Cross-country skiers lose their poling strength when there is no snow, and most have neither the floor space nor the budget for a full training machine. They need an indoor ski ergometer that stands on the floor against a wall. The skier faces it, takes a handle in each hand from overhead and pulls both to the hips, together or in turn. Resistance must rise steeply by itself as the skier pulls harder, and the drive must run on between strokes. A display shows pace and power and can be tilted to suit the user. There is no mains socket nearby.

It is used daily in homes and clubs, in dry rooms, by people who sweat and sometimes hang on the handles. It is a middle-priced product: cost matters, but it must last for years. It travels as a parcel and is put up by the buyer.

| Need | Target or limit |
|---|---|
| Yearly volume | 15,000 |
| Height | at most 2,400 mm |
| Depth from wall, handles parked, display upright | at most 450 mm |
| Width, handles parked | at most 700 mm |
| Mass | at most 25 kg |
| Longest piece in the parcel | at most 1,250 mm |
| Upper wall fixing | two studs 406.4 mm apart, 8 mm lag screws |
| Hands at the start of a pull | at least 1,800 mm up, 350 to 500 mm apart |
| Travel of each handle | at least 1,750 mm |
| Hard stroke, repeated | 300 N a hand |
| Worst single pull, both hands | 800 N each, no lasting damage |
| Resistance | at least 8 marked settings, light to heavy |
| Fingers and moving parts | ISO 13857 |

# The design

**What the pull does to the machine**

The skier pulls at about 28 degrees from vertical. Each cord turns over a top pulley, so an 800 N pull loads that pulley with 2 × 800 × cos 14° = 1,550 N. The forward part, 2 × 800 × sin 28° = 750 N, tries to tip the machine off the wall. A hard 300 N stroke gives 580 N a pulley. These loads size the frame, pulleys and axle.

**Choosing the brake and the layout**

| Choice | Taken | Alternative, and why it loses |
|---|---|---|
| Brake | Fan; torque rises with speed squared | Magnets beside a disc: torque rises at most in proportion to speed and drifts as the disc warms |
| Fan axle | Square to the wall | Parallel to the wall: the 452 mm case alone exceeds the 450 mm depth |
| Frame | Column with two splayed arms | One mast: over 2 m long against a 1,250 mm parcel limit |
| Drive | A spool and one-way clutches for each hand | One shared spool: the hands cannot pull in turn |
| Cord return | One long elastic over eight pulleys | A spiral spring for each spool: 16 turns of travel, and no room left on the axle |

The column is 1,110.5 mm long. The arms lean out 11 degrees and a steel top bracket ties them into a closed frame. The cords leave the top pulleys 2,079 mm up and 421 mm apart. The pulley housings swivel to follow the hands. Their sheaves run on 6000 bearings with 10 mm pins, rated at 1,960 N static against the 1,550 N of an 800 N pull. A 608 is rated at 1,370 N and would reach that at a pull of about 700 N.

**Spools, clutches and axle**

The cord winds at a radius of 19.5 mm. For a given fan and hand speed, the force at the hand goes with one over this radius cubed, so doubling it would leave an eighth of the drag. The small barrel keeps the fan small.

A travel of 1,950 mm takes 1,950 / (2π × 19.5) = 15.9 wraps. Cord and elastic wind from opposite ends of one barrel, one paying out as the other winds on. Their 21 wraps of 3 mm take 63 of its 70.4 mm in a single layer. At full travel 2.8 wraps of cord remain to spare the anchor.

At 800 N a spool carries 800 × 0.0195 = 15.6 N m. Two roller clutches of 12 N m each take it. Spools, spacers and washer fill 171 of the 172 mm between the axle bearings.

**Getting the cord back**

A single elastic run of 0.8 m from spool to column top would have to stretch by over 200%, and the cord allows 130%. Four pulleys at the top and four at the bottom give a run of 2 × 0.80 + 6 × 1.03 + 0.3 for the turns = 8.1 m, shared by both hands. I estimate 100% stretch at full travel and a return pull of 14 to 25 N, to be tested.

Two guide sheaves in the top plate lead the drive cords out. Their pockets leave at most 2 mm beside and above the rim, so a 3 mm cord cannot drop out of the groove. The cord holes lie only 6 mm above these sheaves. They are 8 mm wide, for which ISO 13857 wants 5 mm; holes of 11 mm would want 80 mm.

**Flywheel, air and fingers**

The 380 × 5 mm steel disc weighs 4.4 kg and gives ½ × 4.4 × 0.19² = 0.079 kg m², which carries the wheel between strokes. A moulded ring of 32 blades screws to it through radial slots, so it stays centred as it shrinks or warms.

Air enters a ring grille, goes down a 50 mm well and passes three windows in its floor. The lever turns three vanes across them through 66 degrees. Window area falls from about 23,300 to 2,330 mm². With the lever open the grille, at about 19,000 mm², is the narrowest place. The well also lengthens a finger's way to the blades, to about 84 mm from the grille's front face and 67 mm from the narrow end of its slots behind. Two rings would leave slots of about 10 mm, which want 80 mm. Three narrow them to (35.3 − 3 × 2) / 4 = 7.3 mm in front, for which 20 mm is enough, and cost a tenth of the air area. Air leaves through a slotted steel band, whose 4 mm slots stand 45 mm from the blades and are safe.

**Display without mains**

Three magnets on the disc pass a coil at a 3 mm gap. The display finds the drag from the wheel's slowing and works out power from drag and speed. Its program, which must also show pace, is still to be worked out. Two AA cells feed it. A squeezed rubber washer is meant to hold its tilt; its grip is to be tested.

**Materials and processes at 15,000 a year**

| Pieces | Material | Process, and what it asks |
|---|---|---|
| Column, panel, arms | aluminium 5052-H32, 2, 1.5 and 3 mm | blank, pierce, fold, powder coat; one thickness, holes clear of bends |
| Foot, wall bracket, tip plates | S235, 3 mm | stamp, bend all but the plates, powder coat; round corners |
| Top bracket | S355, 5 mm | the same; pivot holes drilled after bending |
| Top plate, pulley housings, hooks, bearing cups, monitor arm | PA6-GF30 | injection mould; ribs, draft, few slides |
| Sheaves, return pulleys | acetal | moulded round their bearings |
| Spools | PA6-GF30 on 6061-T6 cores | core turned, then overmoulded |
| Fan ring; handles | PP; PP with TPE grip | injection mould; grip moulded over core |
| Fan case, damper, shutter, display case | ABS | injection mould; even walls |
| Flywheel disc | S235 | blank, ream the centre, drill and tap |
| Axle; hub | hardened shaft steel; 11SMnPb30 | turn, mill; turn, broach, drill |
| Screen | stainless 304, 0.8 mm | punch, roll, leave open |

Aluminium is needed for mass: the column in 2 mm steel would add about 4.7 kg and take the machine past 25 kg.

Bought parts include 6000, 6001 and 626 bearings, roller clutches, braided cord, elastic, pickup, display module and fasteners.

**Building it from the column outward**

1. Press nuts and posts into the column. Fit return pulleys, foot, bearing cups, rear fan housing and pickup.
2. Build and balance the rotor. Hold spools and spacers in the column and feed the axle through from the front.
3. Fit screen, cover, damper, top plate and display.
4. Add arms, top bracket with its pulleys, tip plates and wall bracket.
5. Reeve cords and elastic, close the panel, then fit hooks and handles and drive the four lag screws.

**Check against the brief**

| Target | Verdict |
|---|---|
| Volume | Processes suit 15,000; not costed |
| Height | Met: 2,158 mm |
| Depth | Met: 402 mm. Tipped fully forward, the display reaches about 455 mm |
| Width | Met: about 590 mm over the pulley housings |
| Mass | Met: 21.1 kg |
| Longest piece | Met: 1,111 mm |
| Wall fixing | Met: 406.4 mm, 9 mm holes |
| Hands | Met: grips start about 1,930 to 2,060 mm up, 421 mm apart |
| Travel | Met: 1,950 mm |
| 300 N strokes | Missed: the axle slopes too far for its bearings; their life is to be tested |
| 800 N pull | Missed: the axle slopes about 40 arc-minutes at its bearings. The arms' tips are to be tested |
| Settings | 10 marked; drag spans only an estimated 78 / 60 = 1.3 to 1, so light to heavy is not shown. Range of drag to be tested |
| ISO 13857 | Missed at the top pulleys, where the cords run in through open slots 12 mm wide. Missed too beside the right arm: a 15 mm gap, which wants 120 mm, opens on the guide sheaves under 60 mm away. The inlet grille and the outlet are safe |
| Sweat, years of use | Not shown: corrosion of coated sheet under stainless screws, and wear of cord and elastic, are to be tested |
| Put up by the buyer | Open: the arms travel loose, so step 5's reeving falls to the buyer; a way to ship it done has to be found |

**Where it is weak**

- **Axle.** With 800 N at the middle of each spool, the 12 mm axle slopes 800 × 47 × 133 / (2EI) = 0.012 rad at its bearings, about 40 arc-minutes. At 300 N it is still 15, more than they like for long. The axle must grow to 16 mm, for 15 × (12/16)⁴ = 5 arc-minutes, with bigger clutches and bearings. At 800 N that is still 13, which the new bearings must be shown to bear. Standard ball bearings have bores of 15 or 17 mm, so it must step up to 17 mm at the front bearing and down to 15 mm at the rear one. Its 16 mm length then still passes through a front bearing that already sits in its cup. The bearing cups, hub, spacers and spool cores have to be worked out to suit.
- **Arms.** With the tip bolts' heads straight on the sheet, I expect slight local yielding beside the front one at 800 N. A 3 mm steel plate under the heads spreads the load of each from a 14 mm circle to one of about 20 mm, which has (20² − 8.4²) / (14² − 8.4²) = 2.6 times the area. That this is enough is to be tested.
- **Top pulleys.** Each housing needs a guard that narrows its cord slots to what ISO 13857 allows. With the handles parked, the left cord comes up 8 degrees out of its pulley's plane. At the housing's foot it stands 28 × tan 8° = 4 mm off the middle, and a plain 6 mm slot there would rub it. The guard's shape, and how close to the groove it must sit, have to be worked out; that the cord still swings freely is to be tested.
- **Right arm.** It leans away from the column's open side; the gap needs a cover.
- **Drag range.** The grille limits it; I estimate a span of 60 to 78 × 10⁻⁶ N m s². Its third ring takes a tenth off the flow, and so about 2 off the top. A larger grille with slots as narrow has to be worked out.
- **Fan case.** The well clears the fan ring by 4 mm. I estimate that a push of about 80 N on the case's rim closes that gap. Its three screws stand in one upright line; a wider pattern must be drawn before release.

The model that follows does not yet have the thicker axle, the pulley guards, the cover by the right arm, the larger grille and the fan case's wider screw pattern. All five hold up its release, guards and cover because fingers are at risk.

design.py (build123d, millimetres) builds the pieces and their assembly, and ends with product, the parts list, where each made piece names the folder of its shop programs. Its other words: bodies: what moves as one, the first standing still; joins: how the copies of a body hold; joints: a tree, each at 0 in the pose drawn; stops: copies that meet at the end of a range; cables: drawn only; order: each copy with the way it comes from, and how far; show: about six seconds of the product at work; stands: false if it is held, hung or bolted down; mounted: what a wall, door or bench holds; yearly: how many are made in a year; spec: the ratings, loads, sizes and flows of such a product. Part 1 of 2:

FILE: design.py
"""Wall-mounted ski ergometer. The wall is at y = 0."""
from functools import cache
from math import atan2, cos, degrees, radians, sin, tan

from build123d import *


# Column
COL_W, COL_TOP, COL_BOTTOM, SHEET, PLATE_T = 102, 1117, 6.5, 2, 3
COL_D, REAR, LIP = 180, -38, 20  # depth, rear face, lip under the panel
FRONT, MIDDLE = REAR - COL_D, REAR - COL_D / 2
PANEL_T, PANEL_Z = 1.5, (8, 1036)
FOOT_W, FOOT_T, FOOT_LIP = 200, 3, 27
FOOT_BACK, NEST = 110, 0.4  # NEST: play a side, for paint and bends, where foot and arms go over the column

# Arms and top
LEAN, ARM_X, ARM_Z, ARM_L, ARM_T = 11, 54.5, 1040, 1081, 3
FLANGE_ROOT, FLANGE_TIP = 49, 22
TIP_D, ROOT_TAB = 66, 84  # depth at the tip, straight length on the column's rear
BRACKET_T, BRACKET_TOP, BRACKET_END = 5, 2121, 1089
BRACKET_W, BRACKET_Y = 52, FRONT + 30
SWIVEL_IN, SWIVEL_Y, SWIVEL_H, EAR_R = 45, -238, 62, 9
SLEEVE_D, SLEEVE_WALL, EAR_HOLE, TIP_HOLE = 12, 2.5, 6.4, 8.4
TIP_PLATE_W, TIP_PLATE_L, TIP_PLATE_T = 50, 52, 3
SHEAVE_OUT, SHEAVE_UP, SHEAVE_R, SHEAVE_RIM, BLOCK_T = 39, 28, 19, 23, 19
STUDS, SPARE_HOLES, LAG_Z = 406.4, 152.4, 2145  # wall studs at 16 in
WALL_W, WALL_TOP, WALL_T = 474, 2158, 3

# Fan case, with heights measured forward from the column's face
FAN_Z, CASE_R, DISH_H, CASE_WALL, OUTLET = 262, 226, 54, 3, 50
LUGS, LUG_R, LUG_W, LUG_H, BOSS_R, BOSS_SEAT = (28, 100, 187, 305), 242, 54, 28, 231.5, 17
SCREEN_R, SCREEN_T, SCREEN_W = 222.7, 0.8, 61.6
SLOTS, SLOT_W, SLOT_L, SLOT_ROWS = 168, 4, 21, (-12, 12)
SLOT_ARC, SCREEN_ARC = 348, 357  # degrees of slots, and of strip
RIB_PITCH, RIB_START = 10, 8  # degrees between the ribs behind the screen, and from a lug to the first
GRILLE_IN, GRILLE_OUT, RINGS, DAMPER_R, DAMPER_H = 101, 135.5, (108.9, 118.25, 127.6), 168, 20
LEVER, FINS, LEVER_HALF, WINDOW = 163, (103.5, 180.5), 5.6, 66
WELL_R, WELL_H, WELL_T, WINDOW_R = 127, 50, 2.5, (26, 124.5)
SHUTTER_Z = 0.2 - WELL_H
PEDESTAL, DAMPER_GAP, RUBBER_T = 8, 0.6, 2.4  # friction washer of 3 mm, squeezed by a fifth
PIVOT_TOP = DAMPER_GAP + PEDESTAL + 3 + RUBBER_T
CAP_D, CAP_SKIRT, CAP_H = 44, 38, 8

# Drive
AXLE_D, AXLE_FRONT, AXLE_REAR, AXLE_LEAD, TAP_DEPTH = 12, 36, -184.5, 4, 15
KEY_W, KEY_L, KEY_AT, KEY_SEAT, KEYWAY = 4, 18, 25, 2.5, 7.8  # DIN 6885
HUB_D, HUB_FLANGE, HUB_BACK, HUB_PCD, HUB_SHOULDER, HUB_NOSE = 24, 60, 12, 47, 4, 15
HUB_BORE, SPIGOT = AXLE_D - 0.04, HUB_D - 0.02
DISC_D, DISC_T, DISC_AT, RING_PCD, MAGNET_R = 380, 5, 18, 370, 48
BLADES, FAN_H, FAN_IN, FAN_R, FAN_TOP_R = 32, 110, 138, 177, 174
DISC_TRIM, FAN_TRIM, TRIM_HOLES = 240, 312, 16  # circles of holes for the balance weights
CUP_D, CUP_FLANGE, CUP_SCREWS, CUP_BORE = 34, 3, 72, 27.92
CLUTCH_D, CLUTCH_L, CORE_D, CORE_BORE = 18, 26, 28, 17.97  # R7, the seat of an HFL1226 in light alloy
SPOOL_L, BARREL_D, SPOOL_D, FLANGE_T, SPACER_L, MID_WASHER = 77, 36, 52, 3.3, 4, 1
SPACER_BORE, SPACER_D = AXLE_D + 0.1, 16
EYE_D, EYES = 4.5, [(20.5, 5), (20.5, -5)]
CORD, CORD_WRAPS, ELASTIC, ELASTIC_WRAPS = 3, 10, 3, 11  # with the handles parked; 2.8 wraps of cord stay on at the end of the travel
WIND_R = (BARREL_D + CORD) / 2
RETURN_R, RETURN_RIM, RETURN_W, RETURN_PITCH, RETURN_Z, POST_L = 13.5, 17, 8, 35, (1060, 32), 4  # the wall, 1 mm behind the rims, keeps the elastic from dropping behind a pulley
GUIDE_DROP, GUIDE_Y, GUIDE_YAW = 25, (-180, -100), (-17, 36)  # each guide sheave stands in the plane of its cord, from spool to top pulley
PLATE_SCREW, SKIRT_H, TAB_H = 11, 8, 18

# Handles and monitor
HOOK_Z, HOOK_REACH, HANDLE_L, HANDLE_LEAN = 1007, 34, 147, 4
HOOK_Y, HOOK_SCREWS = MIDDLE - 1.5 * RETURN_PITCH, 12  # under the front return pulley, so that the screws' tips stand between the elastic's runs
HOOK_SIDE = [(0, -38), (4, -38), (19, -12), (60, -12)]  # lower edge of gusset and skirt
STROKE_ANGLE, STROKE, POLING = 28, 1950, 1600  # the cord's whole travel, and a usual stroke
PIVOT, BARREL_R, BARREL_L, TILT, NECK = Vector(10, -335, 838), 15, 37, 35, 98
CASE_W, CASE_H, FRONT_D, BACK_D, WALL = 122, 130, 10, 20, 2
DISPLAY_AT, DISPLAY_W, DISPLAY_T = (-6.5, 3), 79, 3
KEYS = [((47, 1 + 14 * k), 15, 8) for k in (2, 1, 0, -1, -2)] + [((x, -50), 18, 9) for x in (-22.5, 7, 42)]
BOARD_W, BOARD_H, BOARD_R, BOARD_T, SWITCH_H, DISPLAY_PLUG = 114, 122, 4, 1.6, 5.1, (-6, 30)
CELL_PITCH, JACK_H = 15, 14.5
CASE_BOSSES, DOOR_BOSSES, JACK_AT = [(-52, 56), (52, 56), (-52, -56), (52, -38)], [(-36, 0), (36, 0)], (-28, -30)
FRICTION_T = 1.3  # friction washer of 1.5 mm, squeezed as the pivot's nut is set
TILT_BACK, STOP_LEAN, STOP_T, STOP_R = -4.2, 45, 8, 16.5  # the case meets the column; its stop meets the arm

X, Y, Z = Vector(1, 0, 0), Vector(0, 1, 0), Vector(0, 0, 1)
FLIP, UP, SIDES = Rot(180, 0, 0), (Align.CENTER, Align.CENTER, Align.MIN), (1, -1)


def seat(at, normal):
    """Where a fastener bears, with z out of the work."""
    return Plane(at, z_dir=normal).location


def ring_of(diameter, count, start=0):
    return [Rot(Z=start + 360 * k / count) * Pos(diameter / 2, 0) for k in range(count)]


# Places; pairs are right, then left
COLUMN = Pos(0, MIDDLE, 0)
PANEL = Pos(COL_W / 2, MIDDLE, 0)
TOP_PLATE = Pos(0, MIDDLE, COL_TOP)
ARMS = [Pos(s * ARM_X, FRONT, ARM_Z) * Rot(Y=s * LEAN) for s in SIDES]
TOP_BRACKET = Pos(0, BRACKET_Y, BRACKET_TOP)
WALL_BRACKET = Pos(0, 0, BRACKET_TOP)
TIP_PLATES = [arm * Pos(s * TIP_PLATE_T / 2, BRACKET_Y - FRONT, BRACKET_END - 36) for s, arm in zip(SIDES, ARMS)]
SWIVELS = [arm * Pos(-s * SWIVEL_IN, SWIVEL_Y - FRONT, BRACKET_END - BRACKET_T - SWIVEL_H) * Rot(Z=90 - 90 * s) for s, arm in zip(SIDES, ARMS)]
SHEAVES = [swivel * Pos(SHEAVE_OUT, 0, SHEAVE_UP) * Rot(X=90 * s) for s, swivel in zip(SIDES, SWIVELS)]
FAN = Pos(0, FRONT, FAN_Z) * Rot(X=90)
HOUSING = FAN * Pos(Z=DISH_H) * Rot(Y=180)
COVER = FAN * Pos(Z=DISH_H + OUTLET)
DAMPER = COVER * Pos(Z=DISH_H + DAMPER_GAP) * Rot(Z=LEVER)
CUPS = [FAN, FAN * Pos(Z=-COL_D) * FLIP]
SPOOLS = [FAN * Pos(Z=-COL_D / 2 + s * (MID_WASHER / 2 + SPACER_L + SPOOL_L / 2)) for s in SIDES]
SPACERS = [spool * Pos(Z=s * (SPOOL_L + SPACER_L) / 2) for spool in SPOOLS for s in SIDES]
PICKUP = FAN * Pos(0, MAGNET_R, CASE_WALL)
GUIDE_BLOCKS = [Pos(0, y - MIDDLE) * Rot(Z=yaw) for y, yaw in zip(GUIDE_Y, GUIDE_YAW)]
GUIDES = [TOP_PLATE * block * Pos(Z=-GUIDE_DROP) * Rot(X=90) for block in GUIDE_BLOCKS]
TRIMS = [FAN * Pos(Z=DISC_AT) * ring_of(DISC_TRIM, TRIM_HOLES)[2] * FLIP, FAN * Pos(Z=DISC_AT + DISC_T + FAN_H) * ring_of(FAN_TRIM, TRIM_HOLES, 180 / BLADES)[9]]
HOOKS = [Pos(COL_W / 2 + PANEL_T, HOOK_Y, HOOK_Z), Pos(-COL_W / 2, HOOK_Y, HOOK_Z) * Rot(Z=180)]
HANDLES = [hook * Pos(HOOK_REACH, 0, -4.8) * Rot(Y=-HANDLE_LEAN) for hook in HOOKS]
MONITOR = Pos(PIVOT) * Rot(X=90 - TILT) * Pos(-PIVOT.X, NECK, 0)
CELLS = [Pos(0, s * CELL_PITCH / 2, 9) * Rot(Y=90 * s) for s in SIDES]
JACK = MONITOR * Pos(*JACK_AT) * FLIP

# Fastener seats, on the outer face of the piece that holds the nut
FACES = ((FRONT, -Y), (REAR, Y))
ARM_SEATS = [seat((s * x, y, z), n) for y, n in FACES for s in SIDES for x, z in ((28, 1101), (15.5, 1051))]
PLATE_SEATS = [seat((0, y, COL_TOP - PLATE_SCREW), n) for y, n in FACES]
FOOT_SEATS = [seat((s * 25, y, z), n) for (y, n), z in zip(FACES, (17, 85)) for s in SIDES]
PANEL_SEATS = [seat((COL_W / 2, MIDDLE + s * (COL_D / 2 - 12.5), 65 + 315 * k), X) for s in SIDES for k in range(4)]
HOOK_SEATS = [hook * seat((0, s * HOOK_SCREWS / 2, -22), X) for hook in HOOKS for s in SIDES]
MOUNT_SEATS = [seat((PIVOT.X + a * 20, FRONT, PIVOT.Z + b * 32), -Y) for a in SIDES for b in SIDES]
HOUSING_SEATS = [FAN * Pos(0, y) for y in (150, -70, -150)]
PICKUP_SEATS = [FAN * Pos(s * 26, MAGNET_R) for s in SIDES]
POST_SEATS = [seat((-COL_W / 2, MIDDLE + RETURN_PITCH * (k - 1.5), z), X) for z in RETURN_Z for k in range(4)]
CUP_SEATS = [cup * Pos(s * CUP_SCREWS / 2, 0) for cup in CUPS for s in SIDES]
TIP_SEATS = [arm * seat((-s * ARM_T, BRACKET_Y - FRONT + y, BRACKET_END - z), X * s) for s, arm in zip(SIDES, ARMS) for y, z in ((-16, 20), (16, 52))]
TOP_SEATS = [TOP_BRACKET * Pos(s * 68, 0) for s in SIDES]
UPPER_LAGS = [seat((s * STUDS / 2, -WALL_T, LAG_Z), -Y) for s in SIDES]
LOWER_LAGS = [seat((s * 80, REAR + NEST, 30), -Y) for s in SIDES]
LUG_SEATS = [COVER * Rot(Z=a) * Pos(BOSS_R, 0, BOSS_SEAT) for a in LUGS]
LEAD_SEATS = [FAN * Pos(-10, MAGNET_R), seat((JACK_AT[0], FRONT, 895), -Y)]
CLIPS = [seat((JACK_AT[0], FRONT + SHEET, z), Y) for z in (500, 720)]
RETURNS = [s * Pos(Z=POST_L + 3) for s in POST_SEATS]
NUT_M5, NUT_M6 = 6.4, 8.75  # standard holes for self-clinching nuts and standoffs


def pierce(d, seats, place=Location(), depth=7):
    """Holes at these seats in the piece being built, which stands at place."""
    with Locations(*[place.inverse() * s for s in seats]):
        Cylinder(d / 2, 2 * depth, mode=Mode.SUBTRACT)


def turned(*points):
    """A profile of (r, z) corners, revolved about z."""
    with BuildPart() as part:
        with BuildSketch(Plane.XZ):
            Polygon(*points, align=None)
        revolve(axis=Axis.Z)
    return part.part


def tube(bore, outside, length, start=0):
    return turned((bore / 2, start), (outside / 2, start), (outside / 2, start + length), (bore / 2, start + length))


def outline(*corners, radius=0):
    """A face that is symmetric about x = 0, from the corners of its right half."""
    with BuildSketch() as sketch:
        Polygon(*corners, *[(-x, y) for x, y in corners[::-1]], align=None)
        if radius:
            fillet(sketch.vertices(), radius)
    return sketch.sketch


def strip(t, *corners, inner=1):
    """The section of a strip of thickness t, bent to an inner radius of so many t, from the corners of its middle line."""
    with BuildSketch() as sketch:
        with BuildLine():
            FilletPolyline(*corners, radius=(inner + 0.5) * t)
        trace(line_width=t)
    return sketch.sketch


def sector(inner, outer, angle):
    """Part of a ring, centred on the x axis."""
    with BuildSketch() as sketch:
        Circle(outer)
        Circle(inner, mode=Mode.SUBTRACT)
        Polygon((0, 0), *[(2 * outer, s * 2 * outer * tan(radians(angle / 2))) for s in (-1, 1)], align=None, mode=Mode.INTERSECT)
    return sketch.sketch


def tray(width, length, height, corner, edge, draft=1, start=0):
    """A drafted block with round corners and a round top edge."""
    with BuildPart() as part:
        with BuildSketch(Plane.XY.offset(start)):
            RectangleRounded(width, length, corner)
        extrude(amount=height - start, taper=draft)
        if edge:
            fillet(part.edges().group_by(Axis.Z)[-1], edge)
    return part.part


def fin(low, high):
    """A rib between two trapezia, each (z, inner x, its half width, outer x, its half width)."""
    with BuildPart() as part:
        ConvexPolyhedron([(x, s * w, z) for z, x0, w0, x1, w1 in (low, high) for x, w in ((x0, w0), (x1, w1)) for s in SIDES])
    return part.part


# Frame

def make_column():
    with BuildPart() as part:
        with BuildSketch(Plane.XY.offset(COL_BOTTOM)):
            RectangleRounded(COL_W, COL_D, 2 * SHEET)
            offset(amount=-SHEET, mode=Mode.SUBTRACT)
            with Locations((COL_W / 2, 0)):
                Rectangle(LIP, COL_D - 2 * LIP, mode=Mode.SUBTRACT)
        extrude(amount=COL_TOP - COL_BOTTOM)
        pierce(NUT_M6, ARM_SEATS + FOOT_SEATS + POST_SEATS, COLUMN)
        pierce(NUT_M5, PANEL_SEATS + HOOK_SEATS[2:] + MOUNT_SEATS + PICKUP_SEATS + CUP_SEATS, COLUMN)
        pierce(5.5, PLATE_SEATS, COLUMN)
        pierce(6.6, HOUSING_SEATS, COLUMN)
        pierce(CUP_D, CUPS, COLUMN)
        pierce(9, LEAD_SEATS, COLUMN)
    return part.part


def make_panel():  # right side
    with BuildPart() as part:
        with BuildSketch(Plane.YZ):
            add(outline(*[(COL_D / 2 - 3, z) for z in PANEL_Z], radius=4))
        extrude(amount=PANEL_T)
        pierce(5.5, PANEL_SEATS, PANEL)
        pierce(NUT_M5, HOOK_SEATS[:2], PANEL)
    return part.part


def make_foot():
    y = (COL_D + FOOT_T) / 2 + NEST
    with BuildPart() as part:
        with BuildSketch(Plane.YZ):
            add(strip(FOOT_T, (-y, FOOT_LIP), (-y, FOOT_T / 2), (y, FOOT_T / 2), (y, FOOT_BACK)))
        extrude(amount=FOOT_W / 2, both=True)
        fillet(part.edges().filter_by(Axis.Y).filter_by_position(Axis.Z, FOOT_LIP, FOOT_LIP), 12)
        with BuildSketch(Plane.XZ):
            add(outline((FOOT_W / 2, -20), (FOOT_W / 2, 48), (42, FOOT_BACK), radius=12))
        extrude(amount=COL_D, both=True, mode=Mode.INTERSECT)
        with BuildSketch():  # waist
            with GridLocations(FOOT_W + 20, 0, 2, 1):
                RectangleRounded(148, COL_D - 40, 20)
        extrude(amount=FOOT_T, mode=Mode.SUBTRACT)
        pierce(6.6, FOOT_SEATS, COLUMN)
        pierce(9, LOWER_LAGS, COLUMN)
    return part.part


def make_wall_spacer():
    length = -REAR - NEST - FOOT_T
    return turned((4.9, 0), (8.5, 0), (8.1, length), (4.4, length))


def guide_room():
    """A guide sheave's pocket, too close round the rim for the cord to leave the groove."""
    x = SHEAVE_RIM + 1.5
    return fin((-GUIDE_DROP - 13, -x - 0.5, 6.15, x + 0.5, 6.15), (0, -x, 5.7, x, 5.7))


def top_plate_body():  # a lid with a skirt, two tabs and the two guide sheaves' blocks under it
    width, depth = COL_W - 2 * SHEET - 0.6, COL_D - 2 * SHEET - 0.6
    with BuildPart() as part:
        add(FLIP * tray(width, depth, TAB_H, 4, 0, 0.6))
        add(FLIP * tray(width - 6, depth - 6, TAB_H, 1, 0, -0.6), mode=Mode.SUBTRACT)
        with BuildSketch(Plane.XZ):
            add(outline((11, -TAB_H), (13, -SKIRT_H), (COL_W, -SKIRT_H), (COL_W, 1)))
        extrude(amount=COL_D, both=True, mode=Mode.INTERSECT)
        add(tray(COL_W, COL_D, PLATE_T, 2 * SHEET, 1))
        with Locations(*[Rot(Z=90 * end) * Pos(depth / 2, 5.4 * s) for end in SIDES for s in SIDES]):  # ribs keep the nuts from turning
            add(fin((2 - TAB_H, -9, 1, -1, 1), (1, -10, 1.2, -1, 1.2)))
        for s, block, yaw in zip(SIDES, GUIDE_BLOCKS, GUIDE_YAW):
            add(block * FLIP * tray(2 * SHEAVE_RIM + 10, BLOCK_T + 0.5, GUIDE_DROP + 12, 4, 0, 0.7))
            add(block * FLIP * tray((width - 3) / cos(radians(yaw)), 2.4, SKIRT_H - 1, 0.4, 0))
            add(block * guide_room(), mode=Mode.SUBTRACT)
            pierce(8, [block * Pos(-s * 12.5, 0)], depth=PLATE_T)  # no wider, for fingers
    return part.part


def make_top_plate():
    with BuildPart() as part:
        add(top_plate_body())
        pierce(5.5, PLATE_SEATS, TOP_PLATE, 6)
        pierce(10.3, GUIDES, TOP_PLATE, BLOCK_T)
    return part.part


def arm_blank(inset):
    """The right arm's outside, or with inset its inside, as a solid."""
    front, rear = -NEST - ARM_T, COL_D + NEST + ARM_T
    with BuildPart() as part:
        with BuildSketch(Plane.YZ.offset(-inset)):
            Polygon((front, -20), (rear, -20), (rear, ROOT_TAB), (TIP_D - ARM_T, ARM_L + 20), (front, ARM_L + 20), align=None)
            offset(amount=-inset, kind=Kind.INTERSECTION)
        extrude(amount=-60)
        fillet(part.faces().sort_by(Axis.X)[-1].edges().filter_by(lambda e: abs(e.tangent_at().Z) > 0.5), 2 * ARM_T - inset)
    return part.part


@cache
def make_right_arm():
    drop, taper = (FLANGE_ROOT - 8) * tan(radians(LEAN)), degrees(atan2(COL_D + NEST + 2 * ARM_T - TIP_D, ARM_L + 20 - ROOT_TAB))
    with BuildPart() as part:
        add(arm_blank(0))
        add(arm_blank(ARM_T), mode=Mode.SUBTRACT)
        with BuildSketch(Plane.XZ) as side:
            Polygon((5, 0), (5, ARM_L), (-FLANGE_TIP, ARM_L), (-FLANGE_ROOT, -drop), (-8, 0), align=None)
            fillet(side.vertices().filter_by_position(Axis.X, -FLANGE_ROOT, -FLANGE_TIP), 5)
        extrude(amount=2 * COL_D, both=True, mode=Mode.INTERSECT)
        with BuildSketch(Plane.YZ) as relief:  # where the rear flange starts to taper, and where it ends
            with Locations((COL_D + NEST, ROOT_TAB)):
                Polygon((-9, -3), (8, -3), (8, 4), (-9, 2), align=None)
            with Locations(Pos(TIP_D, ARM_L + 4) * Rot(Z=taper)):
                Rectangle(20, 22)
            fillet(relief.vertices(), 2)
        extrude(amount=-60, mode=Mode.SUBTRACT)
        pierce(6.6, [s for s in ARM_SEATS if s.position.X > 0], ARMS[0])
        pierce(TIP_HOLE, TIP_SEATS[:2], ARMS[0])
    return part.part


def make_left_arm():
    return mirror(make_right_arm(), Plane.YZ)


def make_top_bracket():
    t, low = BRACKET_T, BRACKET_END - 1.5 * BRACKET_T - SWIVEL_H
    arm = TOP_BRACKET.inverse() * ARMS[0]
    tip, heel, corner = [(arm * Pos(x, 0, z)).position for x, z in ((-SWIVEL_IN - EAR_R, low), (-ARM_T - t / 2, low), (-ARM_T - t / 2, BRACKET_END - t / 2))]
    half = [(p.X, p.Z) for p in (tip, heel, corner)] + [(corner.X + (corner.Z + t / 2) / tan(radians(LEAN)), -t / 2)]
    back = BRACKET_Y - SWIVEL_Y - BRACKET_W / 2
    with BuildPart() as part:
        with BuildSketch(Plane.XZ):
            add(strip(t, *half, *[(-x, z) for x, z in half[::-1]], inner=1.5))
        extrude(amount=BRACKET_W / 2, both=True)
        for s, swivel in zip(SIDES, SWIVELS):  # ears above and below each pulley housing, wider at the root
            for z in (-t, SWIVEL_H):
                with BuildSketch(Plane(TOP_BRACKET.inverse() * swivel * Pos(Z=z))):
                    Circle(EAR_R)
                    Polygon(*[(x, s * y) for x, y in ((-EAR_R, 0), (EAR_R, 0), (EAR_R + 2, 7), (EAR_R + 12, back), (-EAR_R, back))][::s], align=None)
                    Circle(EAR_HOLE / 2, mode=Mode.SUBTRACT)
                extrude(amount=t)
        pierce(TIP_HOLE, TIP_SEATS, TOP_BRACKET)
        pierce(6.6, TOP_SEATS, TOP_BRACKET)
    return part.part

def make_wall_bracket():
    front, half, high = BRACKET_Y - BRACKET_W / 2, WALL_W / 2, WALL_TOP - BRACKET_TOP
    with BuildPart() as part:
        with BuildSketch(Plane.YZ):
            add(strip(WALL_T, (front, WALL_T / 2), (-WALL_T / 2, WALL_T / 2), (-WALL_T / 2, high)))
        extrude(amount=half, both=True)
        fillet(part.edges().filter_by(Axis.Y).group_by(Axis.Z)[-1], 12)
        with BuildSketch():  # plan
            add(outline((88, front), (160, -65), (half, -25), (half, 20), radius=10))
        extrude(amount=high, mode=Mode.INTERSECT)
        pierce(9, UPPER_LAGS + [seat((s * SPARE_HOLES / 2, 0, LAG_Z), Y) for s in SIDES], WALL_BRACKET)
        pierce(6.6, TOP_SEATS, WALL_BRACKET)
    return part.part


def make_tip_plate():  # spreads the load of two tip screws' heads on the arm
    with BuildPart() as part:
        with BuildSketch(Plane.YZ):
            RectangleRounded(TIP_PLATE_W, TIP_PLATE_L, 6)
        extrude(amount=TIP_PLATE_T / 2, both=True)
        pierce(TIP_HOLE, TIP_SEATS[:2], TIP_PLATES[0])
    return part.part


# Top pulleys and handles

def block_room():
    """The sheave's pocket in the pulley housing, open downward and through the nose, so that the cord may leave level."""
    with BuildPart() as part:
        with BuildSketch(Plane.XZ):
            with BuildLine():
                Polyline((55, 50), (55.5, 59), (89, 59), (90, -1), (9, -1), (10, 53.2), (40, 53.2))
                ThreePointArc((40, 53.2), (48, 52), (55, 50))
            make_face()
        extrude(amount=BLOCK_T, both=True)
        add(fin((-1, 0, 6.3, 90, 6.3), (59, 0, 5.7, 90, 5.7)), mode=Mode.INTERSECT)
    return part.part

def make_pulley_housing():
    with BuildPart() as part:
        with BuildSketch(Plane.XZ) as side:
            with BuildLine():
                Polyline((65, 9), (62, 8.5), (59, 1), (6.5, 1), (6.5, 56), (40, 56))
                ThreePointArc((40, 56), (66, 49), (87, 35))
                ThreePointArc((87, 35), (77, 20), (65, 9))
            make_face()
            fillet(side.vertices().sort_by(Axis.X)[-1], 6)
        extrude(amount=BLOCK_T / 2, both=True, taper=2)
        add(tube(0, SLEEVE_D + 6, SWIVEL_H - 0.8))
        add(block_room(), mode=Mode.SUBTRACT)
        Cylinder(SLEEVE_D / 2 + 0.2, SWIVEL_H, align=UP, mode=Mode.SUBTRACT)
        pierce(10.3, SHEAVES[:1], SWIVELS[0], BLOCK_T)
    return part.part


def make_pivot_sleeve():
    return tube(SLEEVE_D - 2 * SLEEVE_WALL, SLEEVE_D, SWIVEL_H)


def pulley(bearing, cord, cord_r, rim_r, width):
    """A grooved wheel moulded round a bearing (outside, width), with a lip on each side of its outer ring."""
    seat_r, half = bearing[0] / 2, width / 2
    with BuildPart() as part:
        with BuildSketch(Plane.XZ):
            Polygon((seat_r - 1.5, -half), (rim_r, -half), (rim_r, half), (seat_r - 1.5, half), align=None)
            Rectangle(*bearing, mode=Mode.SUBTRACT)
            with Locations((cord_r + 0.1, 0)):
                Circle(cord / 2 + 0.2, mode=Mode.SUBTRACT)
            Polygon((cord_r - 0.5, cord / 2), (cord_r - 0.5, -cord / 2), (rim_r, 1.6 - half), (rim_r, half - 1.6), align=None, mode=Mode.SUBTRACT)
        revolve(axis=Axis.Z)
    return part.part


def make_sheave():  # on a 6000 bearing, relieved from both faces
    with BuildPart() as part:
        add(pulley((26, 8), CORD, SHEAVE_R, SHEAVE_RIM, 10))
        with Locations(Pos(), FLIP):
            add(turned((15, 1.8), (16.4, 1.8), (16.7, 5), (14.8, 5)), mode=Mode.SUBTRACT)
    return part.part


def make_return_pulley():  # on a 626 bearing
    return pulley((19, 6), ELASTIC, RETURN_R, RETURN_RIM, RETURN_W)


def hook_block(inset, top, edge):
    with BuildPart() as part:
        with BuildSketch(Plane.XY.offset(-40)):
            with Locations((HOOK_REACH - 22, 0)):
                SlotCenterToCenter(44, 38 - 2 * inset)
        extrude(amount=40 + top, taper=1)
        fillet(part.edges().group_by(Axis.Z)[-1], edge)
    return part.part


def hook_room():
    """The socket under the hook that takes the handle's top."""
    return hook_block(3, -4, 2).split(Plane((3, 0, -40), z_dir=(1, 0, -0.012)))


def make_hook():
    with BuildPart() as part:
        add(hook_block(0, 0, 6))
        add(hook_room(), mode=Mode.SUBTRACT)
        with BuildSketch(Plane.XZ):
            Polygon((0, 1), *HOOK_SIDE, (60, 1), align=None)
        extrude(amount=30, both=True, mode=Mode.INTERSECT)
        add(fin((-20, HOOK_REACH - 3, 2.6, 60, 4), (1, HOOK_REACH - 3.4, 3, 60, 4.4)), mode=Mode.SUBTRACT)
        pierce(5.5, HOOK_SEATS[:2], HOOKS[0])
    return part.part


def handle_cone(r, top, flare):
    """The core's outside or inside: a slim cone of radius r that flares to the foot."""
    with BuildPart() as part:
        with BuildSketch(Plane.XZ):
            with BuildLine():
                Polyline((r + 17, flare - 31), (r + 17.2, -HANDLE_L), (0, -HANDLE_L), (0, top), (r, top), (r + 1.1, flare))
                TangentArc((r + 1.1, flare), (r + 17, flare - 31), tangent=(0.01, -1))
            make_face()
        revolve(axis=Axis.Z)
    return part.part


def make_handle_core():  # the cord is knotted under its top
    with BuildPart() as part:
        add(handle_cone(9, 0, -109))
        add(handle_cone(6.3, -4, -110), mode=Mode.SUBTRACT)
        with PolarLocations(0, 4):
            add(fin((-HANDLE_L, 8.3, 0.7, 26, 0.7), (-115, 7.8, 1, 26, 1)))
        add(handle_cone(9, 0, -109), mode=Mode.INTERSECT)
        pierce(4, [Pos()])
    return part.part


def grip_body():
    with BuildPart() as part:
        with BuildSketch(Plane.XZ):
            with BuildLine():
                Polyline((28, -HANDLE_L), (0, -HANDLE_L), (0, 0), (10.5, 0), (12.5, -3))
                Spline((12.5, -3), (13.2, -20), (13, -60), (12.6, -100), (14, -115), (21, -127), (28, -135), (30, -142), (28, -HANDLE_L))
            make_face()
        revolve(axis=Axis.Z)
    return part.part


def make_grip():
    with BuildPart() as part:
        add(grip_body())
        add(handle_cone(9, 0, -109), mode=Mode.SUBTRACT)
    return part.part


# Drive

def make_bearing_cup():  # bored for a 6001 bearing, which the hub or the axle's washer keeps on its shoulder; the collar takes the cap
    r, bore = CUP_D / 2, CUP_BORE / 2
    with BuildPart() as part:
        with BuildSketch():
            Circle(21)
            SlotCenterToCenter(CUP_SCREWS, 16)
            Circle(r - 1, mode=Mode.SUBTRACT)
        extrude(amount=CUP_FLANGE)
        add(turned((11.5, -6), (r - 0.5, -6), (r - 0.12, -3), (r - 0.12, 0), (r, 0), (r, 5.5), (r - 0.4, 8), (14.4, 8), (14.2, 4), (bore, 4), (bore, -4), (11.5, -4)))
        pierce(5.5, CUP_SEATS[:2], CUPS[0])
    return part.part


def key_seat(height):
    """The outline of the hub's key, from the floor of its seat in the axle."""
    with BuildPart() as part:
        with BuildSketch(Plane.YZ.offset(AXLE_D / 2 - KEY_SEAT)):
            with Locations((0, KEY_AT)):
                SlotOverall(KEY_L, KEY_W, rotation=90)
        extrude(amount=height)
    return part.part


def make_axle():  # its front end tapers, so that the key enters the hub before the fit grips
    r, tapped = AXLE_D / 2, AXLE_REAR + TAP_DEPTH
    with BuildPart() as part:
        add(turned((0, AXLE_FRONT), (r - 0.4, AXLE_FRONT), (r, AXLE_FRONT - AXLE_LEAD), (r, AXLE_REAR + 1), (r - 1, AXLE_REAR), (3, AXLE_REAR),
                   (3, tapped), (2.5, tapped), (2.5, tapped + 4), (0, tapped + 5.5)))
        add(key_seat(r), mode=Mode.SUBTRACT)
    return part.part


def make_hub():  # pressed on flush with the axle's end
    bore, r = HUB_BORE / 2, SPIGOT / 2
    with BuildPart() as part:
        add(turned((bore, AXLE_FRONT), (r - 0.5, AXLE_FRONT), (r, AXLE_FRONT - 0.5), (r, DISC_AT), (HUB_FLANGE / 2, DISC_AT), (HUB_FLANGE / 2, HUB_BACK), (HUB_D / 2, HUB_BACK),
                   (HUB_D / 2, HUB_SHOULDER + 1), (HUB_NOSE / 2, HUB_SHOULDER + 1), (HUB_NOSE / 2, HUB_SHOULDER), (bore + 0.5, HUB_SHOULDER), (bore, HUB_SHOULDER + 0.5)))
        Box(KEYWAY, KEY_W, AXLE_FRONT, align=(Align.MIN, Align.CENTER, Align.MIN), mode=Mode.SUBTRACT)
        pierce(6, ring_of(HUB_PCD, 4, 45), depth=DISC_AT)
    return part.part


def make_flywheel():  # reamed for the hub's spigot
    with BuildPart() as part:
        add(tube(HUB_D, DISC_D, DISC_T))
        pierce(6.6, ring_of(HUB_PCD, 4, 45))
        pierce(4, ring_of(RING_PCD, 8, 180 / BLADES))
        pierce(5.5, ring_of(DISC_TRIM, TRIM_HOLES))
    return part.part


def fan_room():
    """The cone that the blades' tips lie on."""
    return turned((0, 0), (FAN_R, 0), (FAN_TOP_R, FAN_H), (0, FAN_H))


def make_fan():
    skirt = FAN_R - (FAN_R - FAN_TOP_R) * 14 / FAN_H
    with BuildPart() as part:
        with PolarLocations(0, BLADES):
            add(fin((0, FAN_IN + 2, 0.9, FAN_R + 2, 0.9), (FAN_H - 3, FAN_IN + 0.5, 1.9, FAN_R + 2, 1.9)))
        add(tube(2 * FAN_IN, 2 * FAN_R, 3, FAN_H - 3))
        add(fan_room(), mode=Mode.INTERSECT)
        add(turned((FAN_R, 0), (DISC_D / 2, 0), (DISC_D / 2, 3), (FAN_R + 3, 3), (skirt + 3, 14), (skirt, 14)))
        with BuildSketch():  # radial slots keep the ring centred however it shrinks or warms
            with Locations(*ring_of(RING_PCD, 8, 180 / BLADES)):
                SlotOverall(6.2, 4.2)
        extrude(amount=3, mode=Mode.SUBTRACT)
        pierce(5.5, [Pos(Z=FAN_H) * place for place in ring_of(FAN_TRIM, TRIM_HOLES, 180 / BLADES)], depth=3)
    return part.part


def make_spool_core():  # knurled; bored for two drawn-cup roller clutches, which go in flush and with their arrows the same way
    half = [(CORE_BORE / 2, SPOOL_L / 2 - 0.5), (CORE_BORE / 2 + 0.5, SPOOL_L / 2), (CORE_D / 2, SPOOL_L / 2)]
    return turned(*half, *[(r, -z) for r, z in half[::-1]])


def spool_body():
    half = [(0, SPOOL_L / 2), (SPOOL_D / 2, SPOOL_L / 2), (SPOOL_D / 2, SPOOL_L / 2 - FLANGE_T + 0.4), (BARREL_D / 2, SPOOL_L / 2 - FLANGE_T)]
    with BuildPart() as part:
        add(turned(*half, *[(r, -z) for r, z in half[::-1]]))
        pierce(EYE_D, [Pos(*at) for at in EYES], depth=SPOOL_L)  # two closed eyes in each flange
    return part.part


def make_spool():
    with BuildPart() as part:
        add(spool_body())
        pierce(CORE_D, [Pos()], depth=SPOOL_L)
    return part.part


def make_spacer():
    return tube(SPACER_BORE, SPACER_D, SPACER_L, -SPACER_L / 2)


# Fan case: both dishes have their rim at z = 0

def dish_body(inset):
    """A dish's outside, or with inset its inside, with a step in the rim for the screen."""
    r, top, step = CASE_R - inset, DISH_H - inset, 6 if inset else 9
    rim = [(r + 0.5, -OUTLET)] if inset else []
    with BuildPart() as part:
        with BuildSketch(Plane.XZ) as profile:
            Polygon((0, -OUTLET if inset else 0), *rim, (r, 0), (r - 0.15, step), (r - 1.8, step), (r - 3.3, top), (0, top), align=None)
            fillet(profile.vertices().group_by(Axis.Y)[-1].sort_by(Axis.X)[-1], 19 - inset)
        revolve(axis=Axis.Z)
    return part.part


def lug_body(inset):
    """The hood round a cover screw, which reaches to the middle of the outlet."""
    size = (80 - 2 * inset, LUG_W - 2 * inset)
    with BuildPart() as part:
        with Locations((LUG_R - 40, 0)):
            if inset:
                add(tray(size[0] + 0.6, size[1] + 0.6, LUG_H - inset, 15 - inset, 11 - inset, 0.7, -OUTLET / 2))
            else:
                add(tray(*size, LUG_H, 15, 11))
                add(tray(*size, OUTLET / 2, 15, 0, 0.7), rotation=(180, 0, 0))
        with Locations(Pos(BOSS_R + 10, 0, LUG_H + 2) * FLIP):
            add(tray(32 + 2 * inset, 11.5 + 2 * inset, LUG_H + 2 - BOSS_SEAT + inset, 5.5 + inset, 0), mode=Mode.SUBTRACT)
    return part.part


def screen_ribs(angles):
    """Ribs from lug to lug, each with a lead-in, that stand behind the screen's edge and keep it out of the fan."""
    back, lugs = SCREEN_R - SCREEN_T, sorted(angles)
    with BuildPart() as part:
        for a, b in zip(lugs, [*lugs[1:], lugs[0] + 360]):
            with PolarLocations(0, (b - a) // RIB_PITCH, a + RIB_START, b - a - 2 * RIB_START, endpoint=True):
                add(fin((0, back - 4.5, 0.7, back - 1.7, 0.7), (DISH_H, back - 5, 1.2, back + 11, 1.2)))
    return part.part


def dish(angles, screw_hole, fins=()):
    lugs = [Rot(Z=a) for a in angles]
    with BuildPart() as part:
        add([dish_body(0), *fins])
        with Locations(*lugs):
            add(lug_body(0))
            add(lug_body(CASE_WALL), mode=Mode.SUBTRACT)
        add(dish_body(CASE_WALL) - screen_ribs(angles), mode=Mode.SUBTRACT)
        with Locations(*lugs):
            add(Pos(BOSS_R, 0) * turned((0, -OUTLET / 2), (4.6, -OUTLET / 2), (5.1, BOSS_SEAT - 1), (0, BOSS_SEAT - 1)))
            add(fin((-OUTLET / 2, BOSS_R, 0.7, LUG_R - 1.5, 0.7), (BOSS_SEAT - 1, BOSS_R, 1.1, LUG_R - 1.5, 1.1)))
        pierce(screw_hole, [lug * Pos(BOSS_R, 0) for lug in lugs], depth=OUTLET / 2)
    return part.part


def make_rear_housing():
    with BuildPart() as part:
        add(dish([180 - a for a in LUGS], 3.8))
        with BuildSketch(Plane.XY.offset(DISH_H)):  # clears the bearing cup
            Circle(22)
            SlotCenterToCenter(CUP_SCREWS, 18)
        extrude(amount=-CASE_WALL, mode=Mode.SUBTRACT)
        with PolarLocations(0, 1, 180 - LUGS[-1]):  # a rib in one lug stands between the screen's ends
            add([fin((-6, 221.5, 0.8, 228, 0.8), (15, 221.2, 1, 228, 1)), fin((15, 221.2, 1, 224, 1), (LUG_H - 2, 221, 1.1, 224, 1.1))])
        pierce(14, LEAD_SEATS[:1], HOUSING)
        pierce(6.6, HOUSING_SEATS, HOUSING)
        pierce(5.5, PICKUP_SEATS, HOUSING)
    return part.part


def well_body(inset):
    """The outside, or with inset the inside, of the well under the damper's grille."""
    low, wall = DISH_H - WELL_H - WELL_T + inset, WELL_T - inset
    return turned((0, low), (WELL_R + wall, low), (GRILLE_OUT + wall, DISH_H), (0, DISH_H))


def make_cover():
    top, floor, x = DISH_H, DISH_H - WELL_H, DAMPER_R + 3
    stops = [Rot(Z=a) * fin((top - 12, x, 2, 221, 2), (top + 10, x + 0.5, 1.2, 200, 1.2)) for a in FINS]
    legs = [Rot(Z=a) * Pos(x + 2, 0) * Rot(Z=s * 94) * fin((top - 1, 0, 1.4, 30, 1.4), (top + 9, 0, 1.1, 5, 1.1)) for a, s in zip(FINS, (-1, 1))]
    seat_z, first, last = top + DAMPER_GAP + PEDESTAL, FINS[0] + LEVER_HALF, FINS[1] - LEVER_HALF
    with BuildPart() as part:
        add(dish(LUGS, 5.3, stops + legs))
        add(well_body(0))
        add(well_body(WELL_T), mode=Mode.SUBTRACT)
        pierce(30, [Pos(Z=floor)])  # hollow pedestal and pivot for the damper
        add(turned((1.7, top - 5), (4.3, top - 5), (4.5, seat_z - 3), (13.7, seat_z - 3), (14.6, floor - WELL_T), (17.5, floor - WELL_T), (16.6, seat_z), (5, seat_z), (5, top + PIVOT_TOP), (1.7, top + PIVOT_TOP)))
        with BuildSketch(Plane.XY.offset(floor)):  # inlet windows in the well's floor, and ribs under it between them
            with PolarLocations(0, 3, sum(FINS) / 2):
                add(sector(*WINDOW_R, WINDOW))
        extrude(amount=-WELL_T, mode=Mode.SUBTRACT)
        with PolarLocations(0, 3, sum(FINS) / 2 + 60):
            add(fin((floor - 14, 18, 0.8, 70, 0.8), (floor - 1, 15.5, 1, WELL_R, 1)))
        with BuildSketch(Plane.XY.offset(top)):  # ticks for settings 1 to 10
            with PolarLocations(188, 10, first, last - first, endpoint=True):
                Rectangle(26, 1)
        extrude(amount=-0.3, mode=Mode.SUBTRACT)
    return part.part


def damper_room():
    """The hollows under the damper's middle, its cone and its lever."""
    middle = turned((0, 0), (GRILLE_IN - 2.7, 0), (GRILLE_IN - 3.1, 15.5), (21.7, DAMPER_H - 2.5), (21.4, PEDESTAL), (0, PEDESTAL))
    cone = turned((GRILLE_OUT + 2.7, 0), (DAMPER_R - 2.7, 0), (DAMPER_R - 2.8, 1.2), (GRILLE_OUT + 4, 15.4), (GRILLE_OUT + 3, 15.4))
    return [middle, cone, fin((0, 143, 17.3, 215, 1.5), (21, 144, 2.5, 199, 0.6))]


def make_damper():
    with BuildPart() as part:
        add(turned((5.15, PEDESTAL - 1), (5.15, PEDESTAL + 3), (CAP_SKIRT / 2 - 0.2, PEDESTAL + 3), (CAP_SKIRT / 2, DAMPER_H - 6), (CAP_SKIRT / 2, DAMPER_H - 3), (CAP_SKIRT / 2 + 0.3, DAMPER_H),
                   (CAP_D / 2 + 1, DAMPER_H), (GRILLE_IN - 2, 18.2), (GRILLE_IN - 0.4, 17), (GRILLE_IN, 0), (30, 0)))
        add(turned((GRILLE_OUT, 0), (GRILLE_OUT + 0.4, 18), (GRILLE_OUT + 4.5, 18), (DAMPER_R - 0.1, 2.6), (DAMPER_R, 0)))
        add([turned((r - 1.4, 0), (r + 1.4, 0), (r + 1, 17), (r - 1, 17)) for r in RINGS])
        add(fin((0, 140, 20.5, 218, 4), (25, 141, 3, 201, 2.5)))
        with PolarLocations(0, 6):
            add(fin((0, GRILLE_IN - 1.5, 1.3, GRILLE_OUT + 1.5, 1.3), (16.5, GRILLE_IN - 1.5, 0.9, GRILLE_OUT + 1.5, 0.9)))
        add(damper_room(), mode=Mode.SUBTRACT)
        add(fin((12, 20.5, 0.9, 26, 0.9), (18, 20.5, 1, 30, 1)))  # key for the shutter
        with Locations(Pos(60, 0, 19.1) * Rot(Y=1.35)):  # seam across the middle
            Box(72, 1, 1, mode=Mode.SUBTRACT)
    return part.part


def make_shutter():  # three vanes over the well's windows, on a sleeve that is keyed and cemented to the damper's hub
    with BuildPart() as part:
        add(turned((21.1, SHUTTER_Z), (24.1, SHUTTER_Z), (23.4, 16.5), (21.72, 16.5), (21.45, PEDESTAL), (20.5, PEDESTAL)))
        with BuildSketch(Plane.XY.offset(SHUTTER_Z)):
            with PolarLocations(0, 3, 90):
                add(sector(22, WELL_R - 1, 60))
        extrude(amount=2)
        with PolarLocations(0, 3, 90):
            add(fin((SHUTTER_Z + 1, 22.5, 0.9, WELL_R - 3, 0.9), (SHUTTER_Z + 14, 22.5, 0.7, 40, 0.7)))
        add(fin((11.5, 20, 1, 26, 1), (17, 20, 1.1, 26, 1.1)), mode=Mode.SUBTRACT)
    return part.part


def make_cap():  # a soft plug that grips inside the damper's well, or on the rear bearing cup
    inner, outer = CUP_D / 2 - 0.45, CAP_SKIRT / 2 + 0.5
    with BuildPart() as part:
        with BuildSketch(Plane.XZ):
            with BuildLine():
                Polyline((0, 2.8), (0, 0), (inner - 0.2, 0), (inner, 3 - CAP_H), (inner, -CAP_H), (outer - 0.7, -CAP_H), (outer, -6), (outer, -3), (outer + 0.2, 0), (CAP_D / 2, 0), (CAP_D / 2 - 0.1, 1.6))
                TangentArc((0, 2.8), (CAP_D / 2 - 0.1, 1.6), tangent=(1, 0))
            make_face()
        revolve(axis=Axis.Z)
    return part.part


def make_screen():  # an open band, held between rim and ribs of both dishes whatever their shrinkage; its ends lie under a lug, not screwed
    with BuildPart() as part:
        with BuildSketch(Plane.XZ):
            with Locations((SCREEN_R - SCREEN_T / 2, 0)):
                Rectangle(SCREEN_T, SCREEN_W)
        revolve(axis=Axis.Z, revolution_arc=SCREEN_ARC)
        with Locations(*[Rot(Z=SCREEN_ARC / 2 + SLOT_ARC * ((k + 0.5) / SLOTS - 0.5)) * Pos(SCREEN_R, 0, z) for z in SLOT_ROWS for k in range(SLOTS)]):
            Box(4, SLOT_W, SLOT_L, mode=Mode.SUBTRACT)
    return part.part


# Monitor

def arm_room():
    """The ring-shaped hollow in the monitor arm's barrel."""
    return Rot(Y=-90) * turned((6, 0), (BARREL_R - 2.8, 0), (BARREL_R - 3.3, BARREL_L - 3), (6.5, BARREL_L - 3))

def make_monitor_arm():
    reach = FRONT - PIVOT.Y
    with BuildPart() as part:
        add(Rot(Y=-90) * turned((0, 0), (BARREL_R, 0), (BARREL_R - 0.5, BARREL_L - 1), (BARREL_R - 1.5, BARREL_L), (0, BARREL_L)))
        with BuildSketch(Plane.YZ):  # two flanges
            with Locations(*[(reach / 2 + 3, s * 9) for s in SIDES]):
                Rectangle(reach - 10, 3.6)
        extrude(amount=24, both=True, taper=0.7)
        with BuildSketch(Plane.YZ):  # web and gussets
            Polygon((10, -9), (reach - 40, -9), (reach - 1, -34), (reach - 1, 34), (reach - 40, 9), (10, 9), align=None)
        extrude(amount=-3)
        with BuildSketch(Plane.YZ):  # foot
            with Locations((reach, 0)):
                Rectangle(6.5, 80)
        extrude(amount=30, both=True, taper=0.7)
        split(bisect_by=Plane.XZ.offset(-reach))
        wall = Rot(Z=STOP_LEAN) * Pos(STOP_T / 2, -STOP_R)
        with BuildSketch(Plane.YZ):  # room for the monitor's barrel and neck
            with Locations(wall * Pos(1, -1)):
                Polygon((0, 0), (60, 0), (60, 50), (-40, 50), (-40, -20), (0, -20), align=None)
        extrude(amount=BARREL_L, mode=Mode.SUBTRACT)
        with BuildSketch(Plane.YZ):  # a slanted wall ties the flanges and takes the monitor's stop
            with Locations(wall):
                Rectangle(40, 3.6, align=(Align.MIN, Align.MAX))
            Rectangle(reach, 21.6, mode=Mode.INTERSECT)
        extrude(amount=24, taper=0.7)
        add(arm_room(), mode=Mode.SUBTRACT)
        add(Rot(Y=-90) * turned((0, 0), (3.1, 0), (3.5, BARREL_L), (0, BARREL_L)), mode=Mode.SUBTRACT)
        pierce(5.5, MOUNT_SEATS, Pos(PIVOT))
    return part.part


def case_body(depth, inset):
    return tray(CASE_W - 2 * inset, CASE_H - 2 * inset, depth - inset, 6 - inset, 3.5 - inset, 1.5)


def make_monitor_front():
    with BuildPart() as part:
        add(case_body(FRONT_D, 0))
        add(case_body(FRONT_D, WALL), mode=Mode.SUBTRACT)
        with Locations(*CASE_BOSSES):
            add(turned((0, FRONT_D - WALL + 0.5), (3.1, FRONT_D - WALL + 0.5), (2.9, BOARD_T), (1.15, BOARD_T), (1.15, FRONT_D - WALL), (0, FRONT_D - WALL)))
        with BuildSketch(Plane.XY.offset(FRONT_D)):
            with Locations(DISPLAY_AT):
                RectangleRounded(DISPLAY_W, DISPLAY_W, 2)
            for at, w, h in KEYS:
                with Locations(at):
                    SlotOverall(w + 0.6, h + 0.6)
        extrude(amount=-WALL, mode=Mode.SUBTRACT)
    return part.part

BARREL = Pos(PIVOT.X + FRICTION_T, -NECK, 0) * Rot(Y=90)


def barrel_room():
    """The well for the pivot's nut, and the bolt's hole."""
    return BARREL * turned((0, 0), (3.15, 0), (3.15, 3.5), (BARREL_R - 3.3, 3.5), (BARREL_R - 2.7, BARREL_L - FRICTION_T), (0, BARREL_L - FRICTION_T))


def make_monitor_back():
    floor, middle, neck = WALL - BACK_D, PIVOT.X + (BARREL_L + FRICTION_T) / 2, NECK - CASE_H / 2 + 1
    with BuildPart() as part:
        add(FLIP * case_body(BACK_D, 0))
        add(BARREL * turned((0, 0), (BARREL_R, 0), (BARREL_R, BARREL_L - FRICTION_T), (0, BARREL_L - FRICTION_T)))
        with Locations(Pos(middle, -(NECK + CASE_H / 2) / 2 + 1) * FLIP):  # neck and its ribs
            Box(32, neck, 3, align=UP)
            with GridLocations(9, 0, 4, 1):
                add(fin((0, -1.95, neck / 2, 1.95, neck / 2), (BARREL_R - 1, -1.8, neck / 2, 1.8, neck / 2)))
        with Locations(*[Pos(PIVOT.X + 13, -NECK - STOP_R) * half for half in (Pos(), FLIP)]):  # tilt stop, of four ribs
            with GridLocations(5.6, 0, 4, 1):
                add(fin((0, -1.7, 4, 1.7, 4), (STOP_T / 2, -1.6, 3.9, 1.6, 3.9)))
        add([FLIP * case_body(BACK_D, WALL), barrel_room()], mode=Mode.SUBTRACT)
        with Locations(*CASE_BOSSES):
            add(turned((0, 0), (4.7, 0), (5, floor - 1), (0, floor - 1)))
            add(turned((0, 0), (1.6, 0), (1.6, -2), (3.1, -2), (3.4, -BACK_D), (0, -BACK_D)), mode=Mode.SUBTRACT)
        edge = CASE_H / 2 - WALL + 0.1  # ribs lead the neck's load into the case, and bear the board behind the keys
        ribs = [(middle + 9 * (k - 1.5), (end - edge) / 2, 2, end + edge) for k, end in enumerate((-21, -21, edge, edge))] + [(0, -21, CASE_W - 2 * WALL + 0.2, 2)]
        for x, y, width, length in ribs:
            add(Pos(x, y, floor) * tray(width, length, -floor, 0.4, 0, 0.6))
        with Locations(KEYS[5][0]):
            add(turned((0, 0), (1.2, 0), (1.5, floor - 1), (0, floor - 1)))
        with Locations(*DOOR_BOSSES):
            add(turned((0, floor + 7), (2.9, floor + 7), (3.1, floor - 1), (0, floor - 1)))
        pierce(2.3, [Pos(*at, floor) for at in DOOR_BOSSES])
        pierce(9, [Pos(*JACK_AT, floor)])
        with BuildSketch(Plane.XY.offset(floor)):
            RectangleRounded(62, 36, 3)
        extrude(amount=-WALL, mode=Mode.SUBTRACT)
    return part.part


def make_battery_cover():
    with BuildPart() as part:
        add(tray(82, 42, WALL, 5, 0, 3))
        pierce(3.2, [Pos(*at) for at in DOOR_BOSSES])
    return part.part


def make_keypad():
    top = FRONT_D - WALL
    with BuildPart() as part:
        with BuildSketch(Plane.XY.offset(BOARD_T)) as mat:
            Polygon((-35, -58), (57, -58), (57, 37), (36, 37), (36, -41), (-35, -41), align=None)
            fillet(mat.vertices(), 2)
            with Locations(CASE_BOSSES[-1]):
                Circle(3.4, mode=Mode.SUBTRACT)
        extrude(amount=top - BOARD_T)
        for at, w, h in KEYS:  # each key stands on a thin web, over its switch
            with BuildSketch(Plane.XY.offset(BOARD_T)):
                with Locations(at):
                    SlotOverall(w + 3, h + 3)
            extrude(amount=top - BOARD_T - 0.5, mode=Mode.SUBTRACT)
            with BuildSketch(Plane.XY.offset(top)):
                with Locations(at):
                    SlotOverall(w, h)
            extrude(amount=WALL + 1.5, taper=2)
            add(Pos(*at) * tube(0, 4, top - BOARD_T - SWITCH_H - 0.4, BOARD_T + SWITCH_H + 0.4))
        fillet(part.edges().group_by(Axis.Z)[-1], 1)
    return part.part


def make_board():
    with BuildPart() as part:
        with BuildSketch():
            RectangleRounded(BOARD_W, BOARD_H, BOARD_R)
        extrude(amount=BOARD_T)
        pierce(3.2, [Pos(*at) for at in CASE_BOSSES])
        pierce(3.3, [Pos(0, s * CELL_PITCH / 2) for s in SIDES])
        pierce(1.4, [Pos(*JACK_AT) * Pos(0, y) for y in (4.9, -3.4, -6.5)])
    return part.part


# Bought parts

def screw(d, length, head, high):
    """A button or pan head screw."""
    with BuildPart() as part:
        add(turned((0, -length), (d / 2 - 0.6, -length), (d / 2, 0.6 - length), (d / 2, 0), (head / 2, 0), (head / 2, 0.2 * high), (0.4 * head, 0.65 * high), (0.25 * head, high), (0, high)))
        with BuildSketch(Plane.XY.offset(high)):
            RegularPolygon(0.33 * d, 6)
        extrude(amount=-0.6 * high, mode=Mode.SUBTRACT)
    return part.part


def hexagon(flats, high, bore=0, shank=0):
    """A nut, or with a shank a lag screw."""
    with BuildPart() as part:
        with BuildSketch():
            RegularPolygon(flats / 2, 6, major_radius=False)
        extrude(amount=high)
        if shank:
            add(turned((0, 0), (bore / 2, 0), (bore / 2, 8 - shank), (0, -shank)))
        else:
            pierce(bore, [Pos()], depth=high)
    return part.part


def clinch_nut(d, hole, body, high):
    return turned((d / 2, -0.9), (hole / 2, -0.9), (hole / 2, 0), (body / 2, 0), (body / 2, high), (d / 2, high))


def grommet(bore, hole):
    r = hole / 2
    return turned((bore / 2, 1.5), (r + 2, 1.5), (r + 2, 0), (r, 0), (r, -SHEET), (r + 2, -SHEET), (r + 2, -SHEET - 1.5), (bore / 2, -SHEET - 1.5))


def lead_clip():
    with BuildPart() as part:
        add([tray(14, 14, 1.5, 2, 0, 0), tray(6, 6, 10, 1, 0, 0)])
        pierce(3.2, [seat(point(CLIPS[0], z=7), Z)], CLIPS[0])
    return part.part


def winding(wraps, d):
    """Cord in one layer on the spool's barrel. Its end goes out through one eye of the flange, back through the other, and is hitched round the barrel."""
    r, bight = BARREL_D / 2, CORD_END - SPOOL_L / 2 - d / 2 - 0.1
    crest = [(r + d * x, d * (k + z)) for k in range(wraps) for x, z in ((0.65, 0), (1, 0.3), (1, 0.7))]
    with BuildPart() as part:
        with BuildLine():
            FilletPolyline((*EYES[0], d / 2), (*EYES[0], bight), (*EYES[1], bight), (*EYES[1], d / 2), radius=0.6 * d)
        with BuildSketch(Plane((*EYES[0], d / 2))):
            Circle(d / 2)
        sweep()
        add(turned((r, 0), *crest, (r + d / 2, d * wraps), (r, d * wraps)))
    return part.part


def plug():
    """A 3.5 mm jack plug, as it sits in its socket."""
    return turned(*[(r, JACK_H + z) for r, z in ((0, -14), (1.6, -12.5), (1.25, -10.5), (1.25, -9.5), (1.75, -9), (1.75, 0), (4, 0), (4, 13), (2.5, 20), (0, 20))])


def jack():
    with BuildPart() as part:
        add([tray(9, 10.5, 9, 0.5, 0, 0), tube(0, 6, JACK_H)])
        add(plug(), mode=Mode.SUBTRACT)
    return part.part


def pickup():
    with BuildPart() as part:
        add([tray(36, 28, 9, 5, 1.5, 0), tray(64, 14, 3, 6, 0, 0)])
        pierce(5.5, PICKUP_SEATS, PICKUP)
    return part.part


def cell_holder():
    with BuildPart() as part:
        Box(59.5, 33, 12, align=UP)
        with Locations(*CELLS):
            Cylinder(7.3, 50.3, mode=Mode.SUBTRACT)
    return part.part


def copies(name, *numbers):
    return [f"{name}-{n}" for n in numbers]


def put(names, *path):
    """A step of assembly: these copies come in along the path, given from their place outward."""
    return {"put": names.split(", "), "path": list(path)}


def fit(name, seats, travel, *onward):
    """Steps that bring each copy in along the axis of its seat."""
    return [put(f"{name}-{n}", s.z_axis.direction * travel, *onward) for n, s in enumerate(seats, 1)]
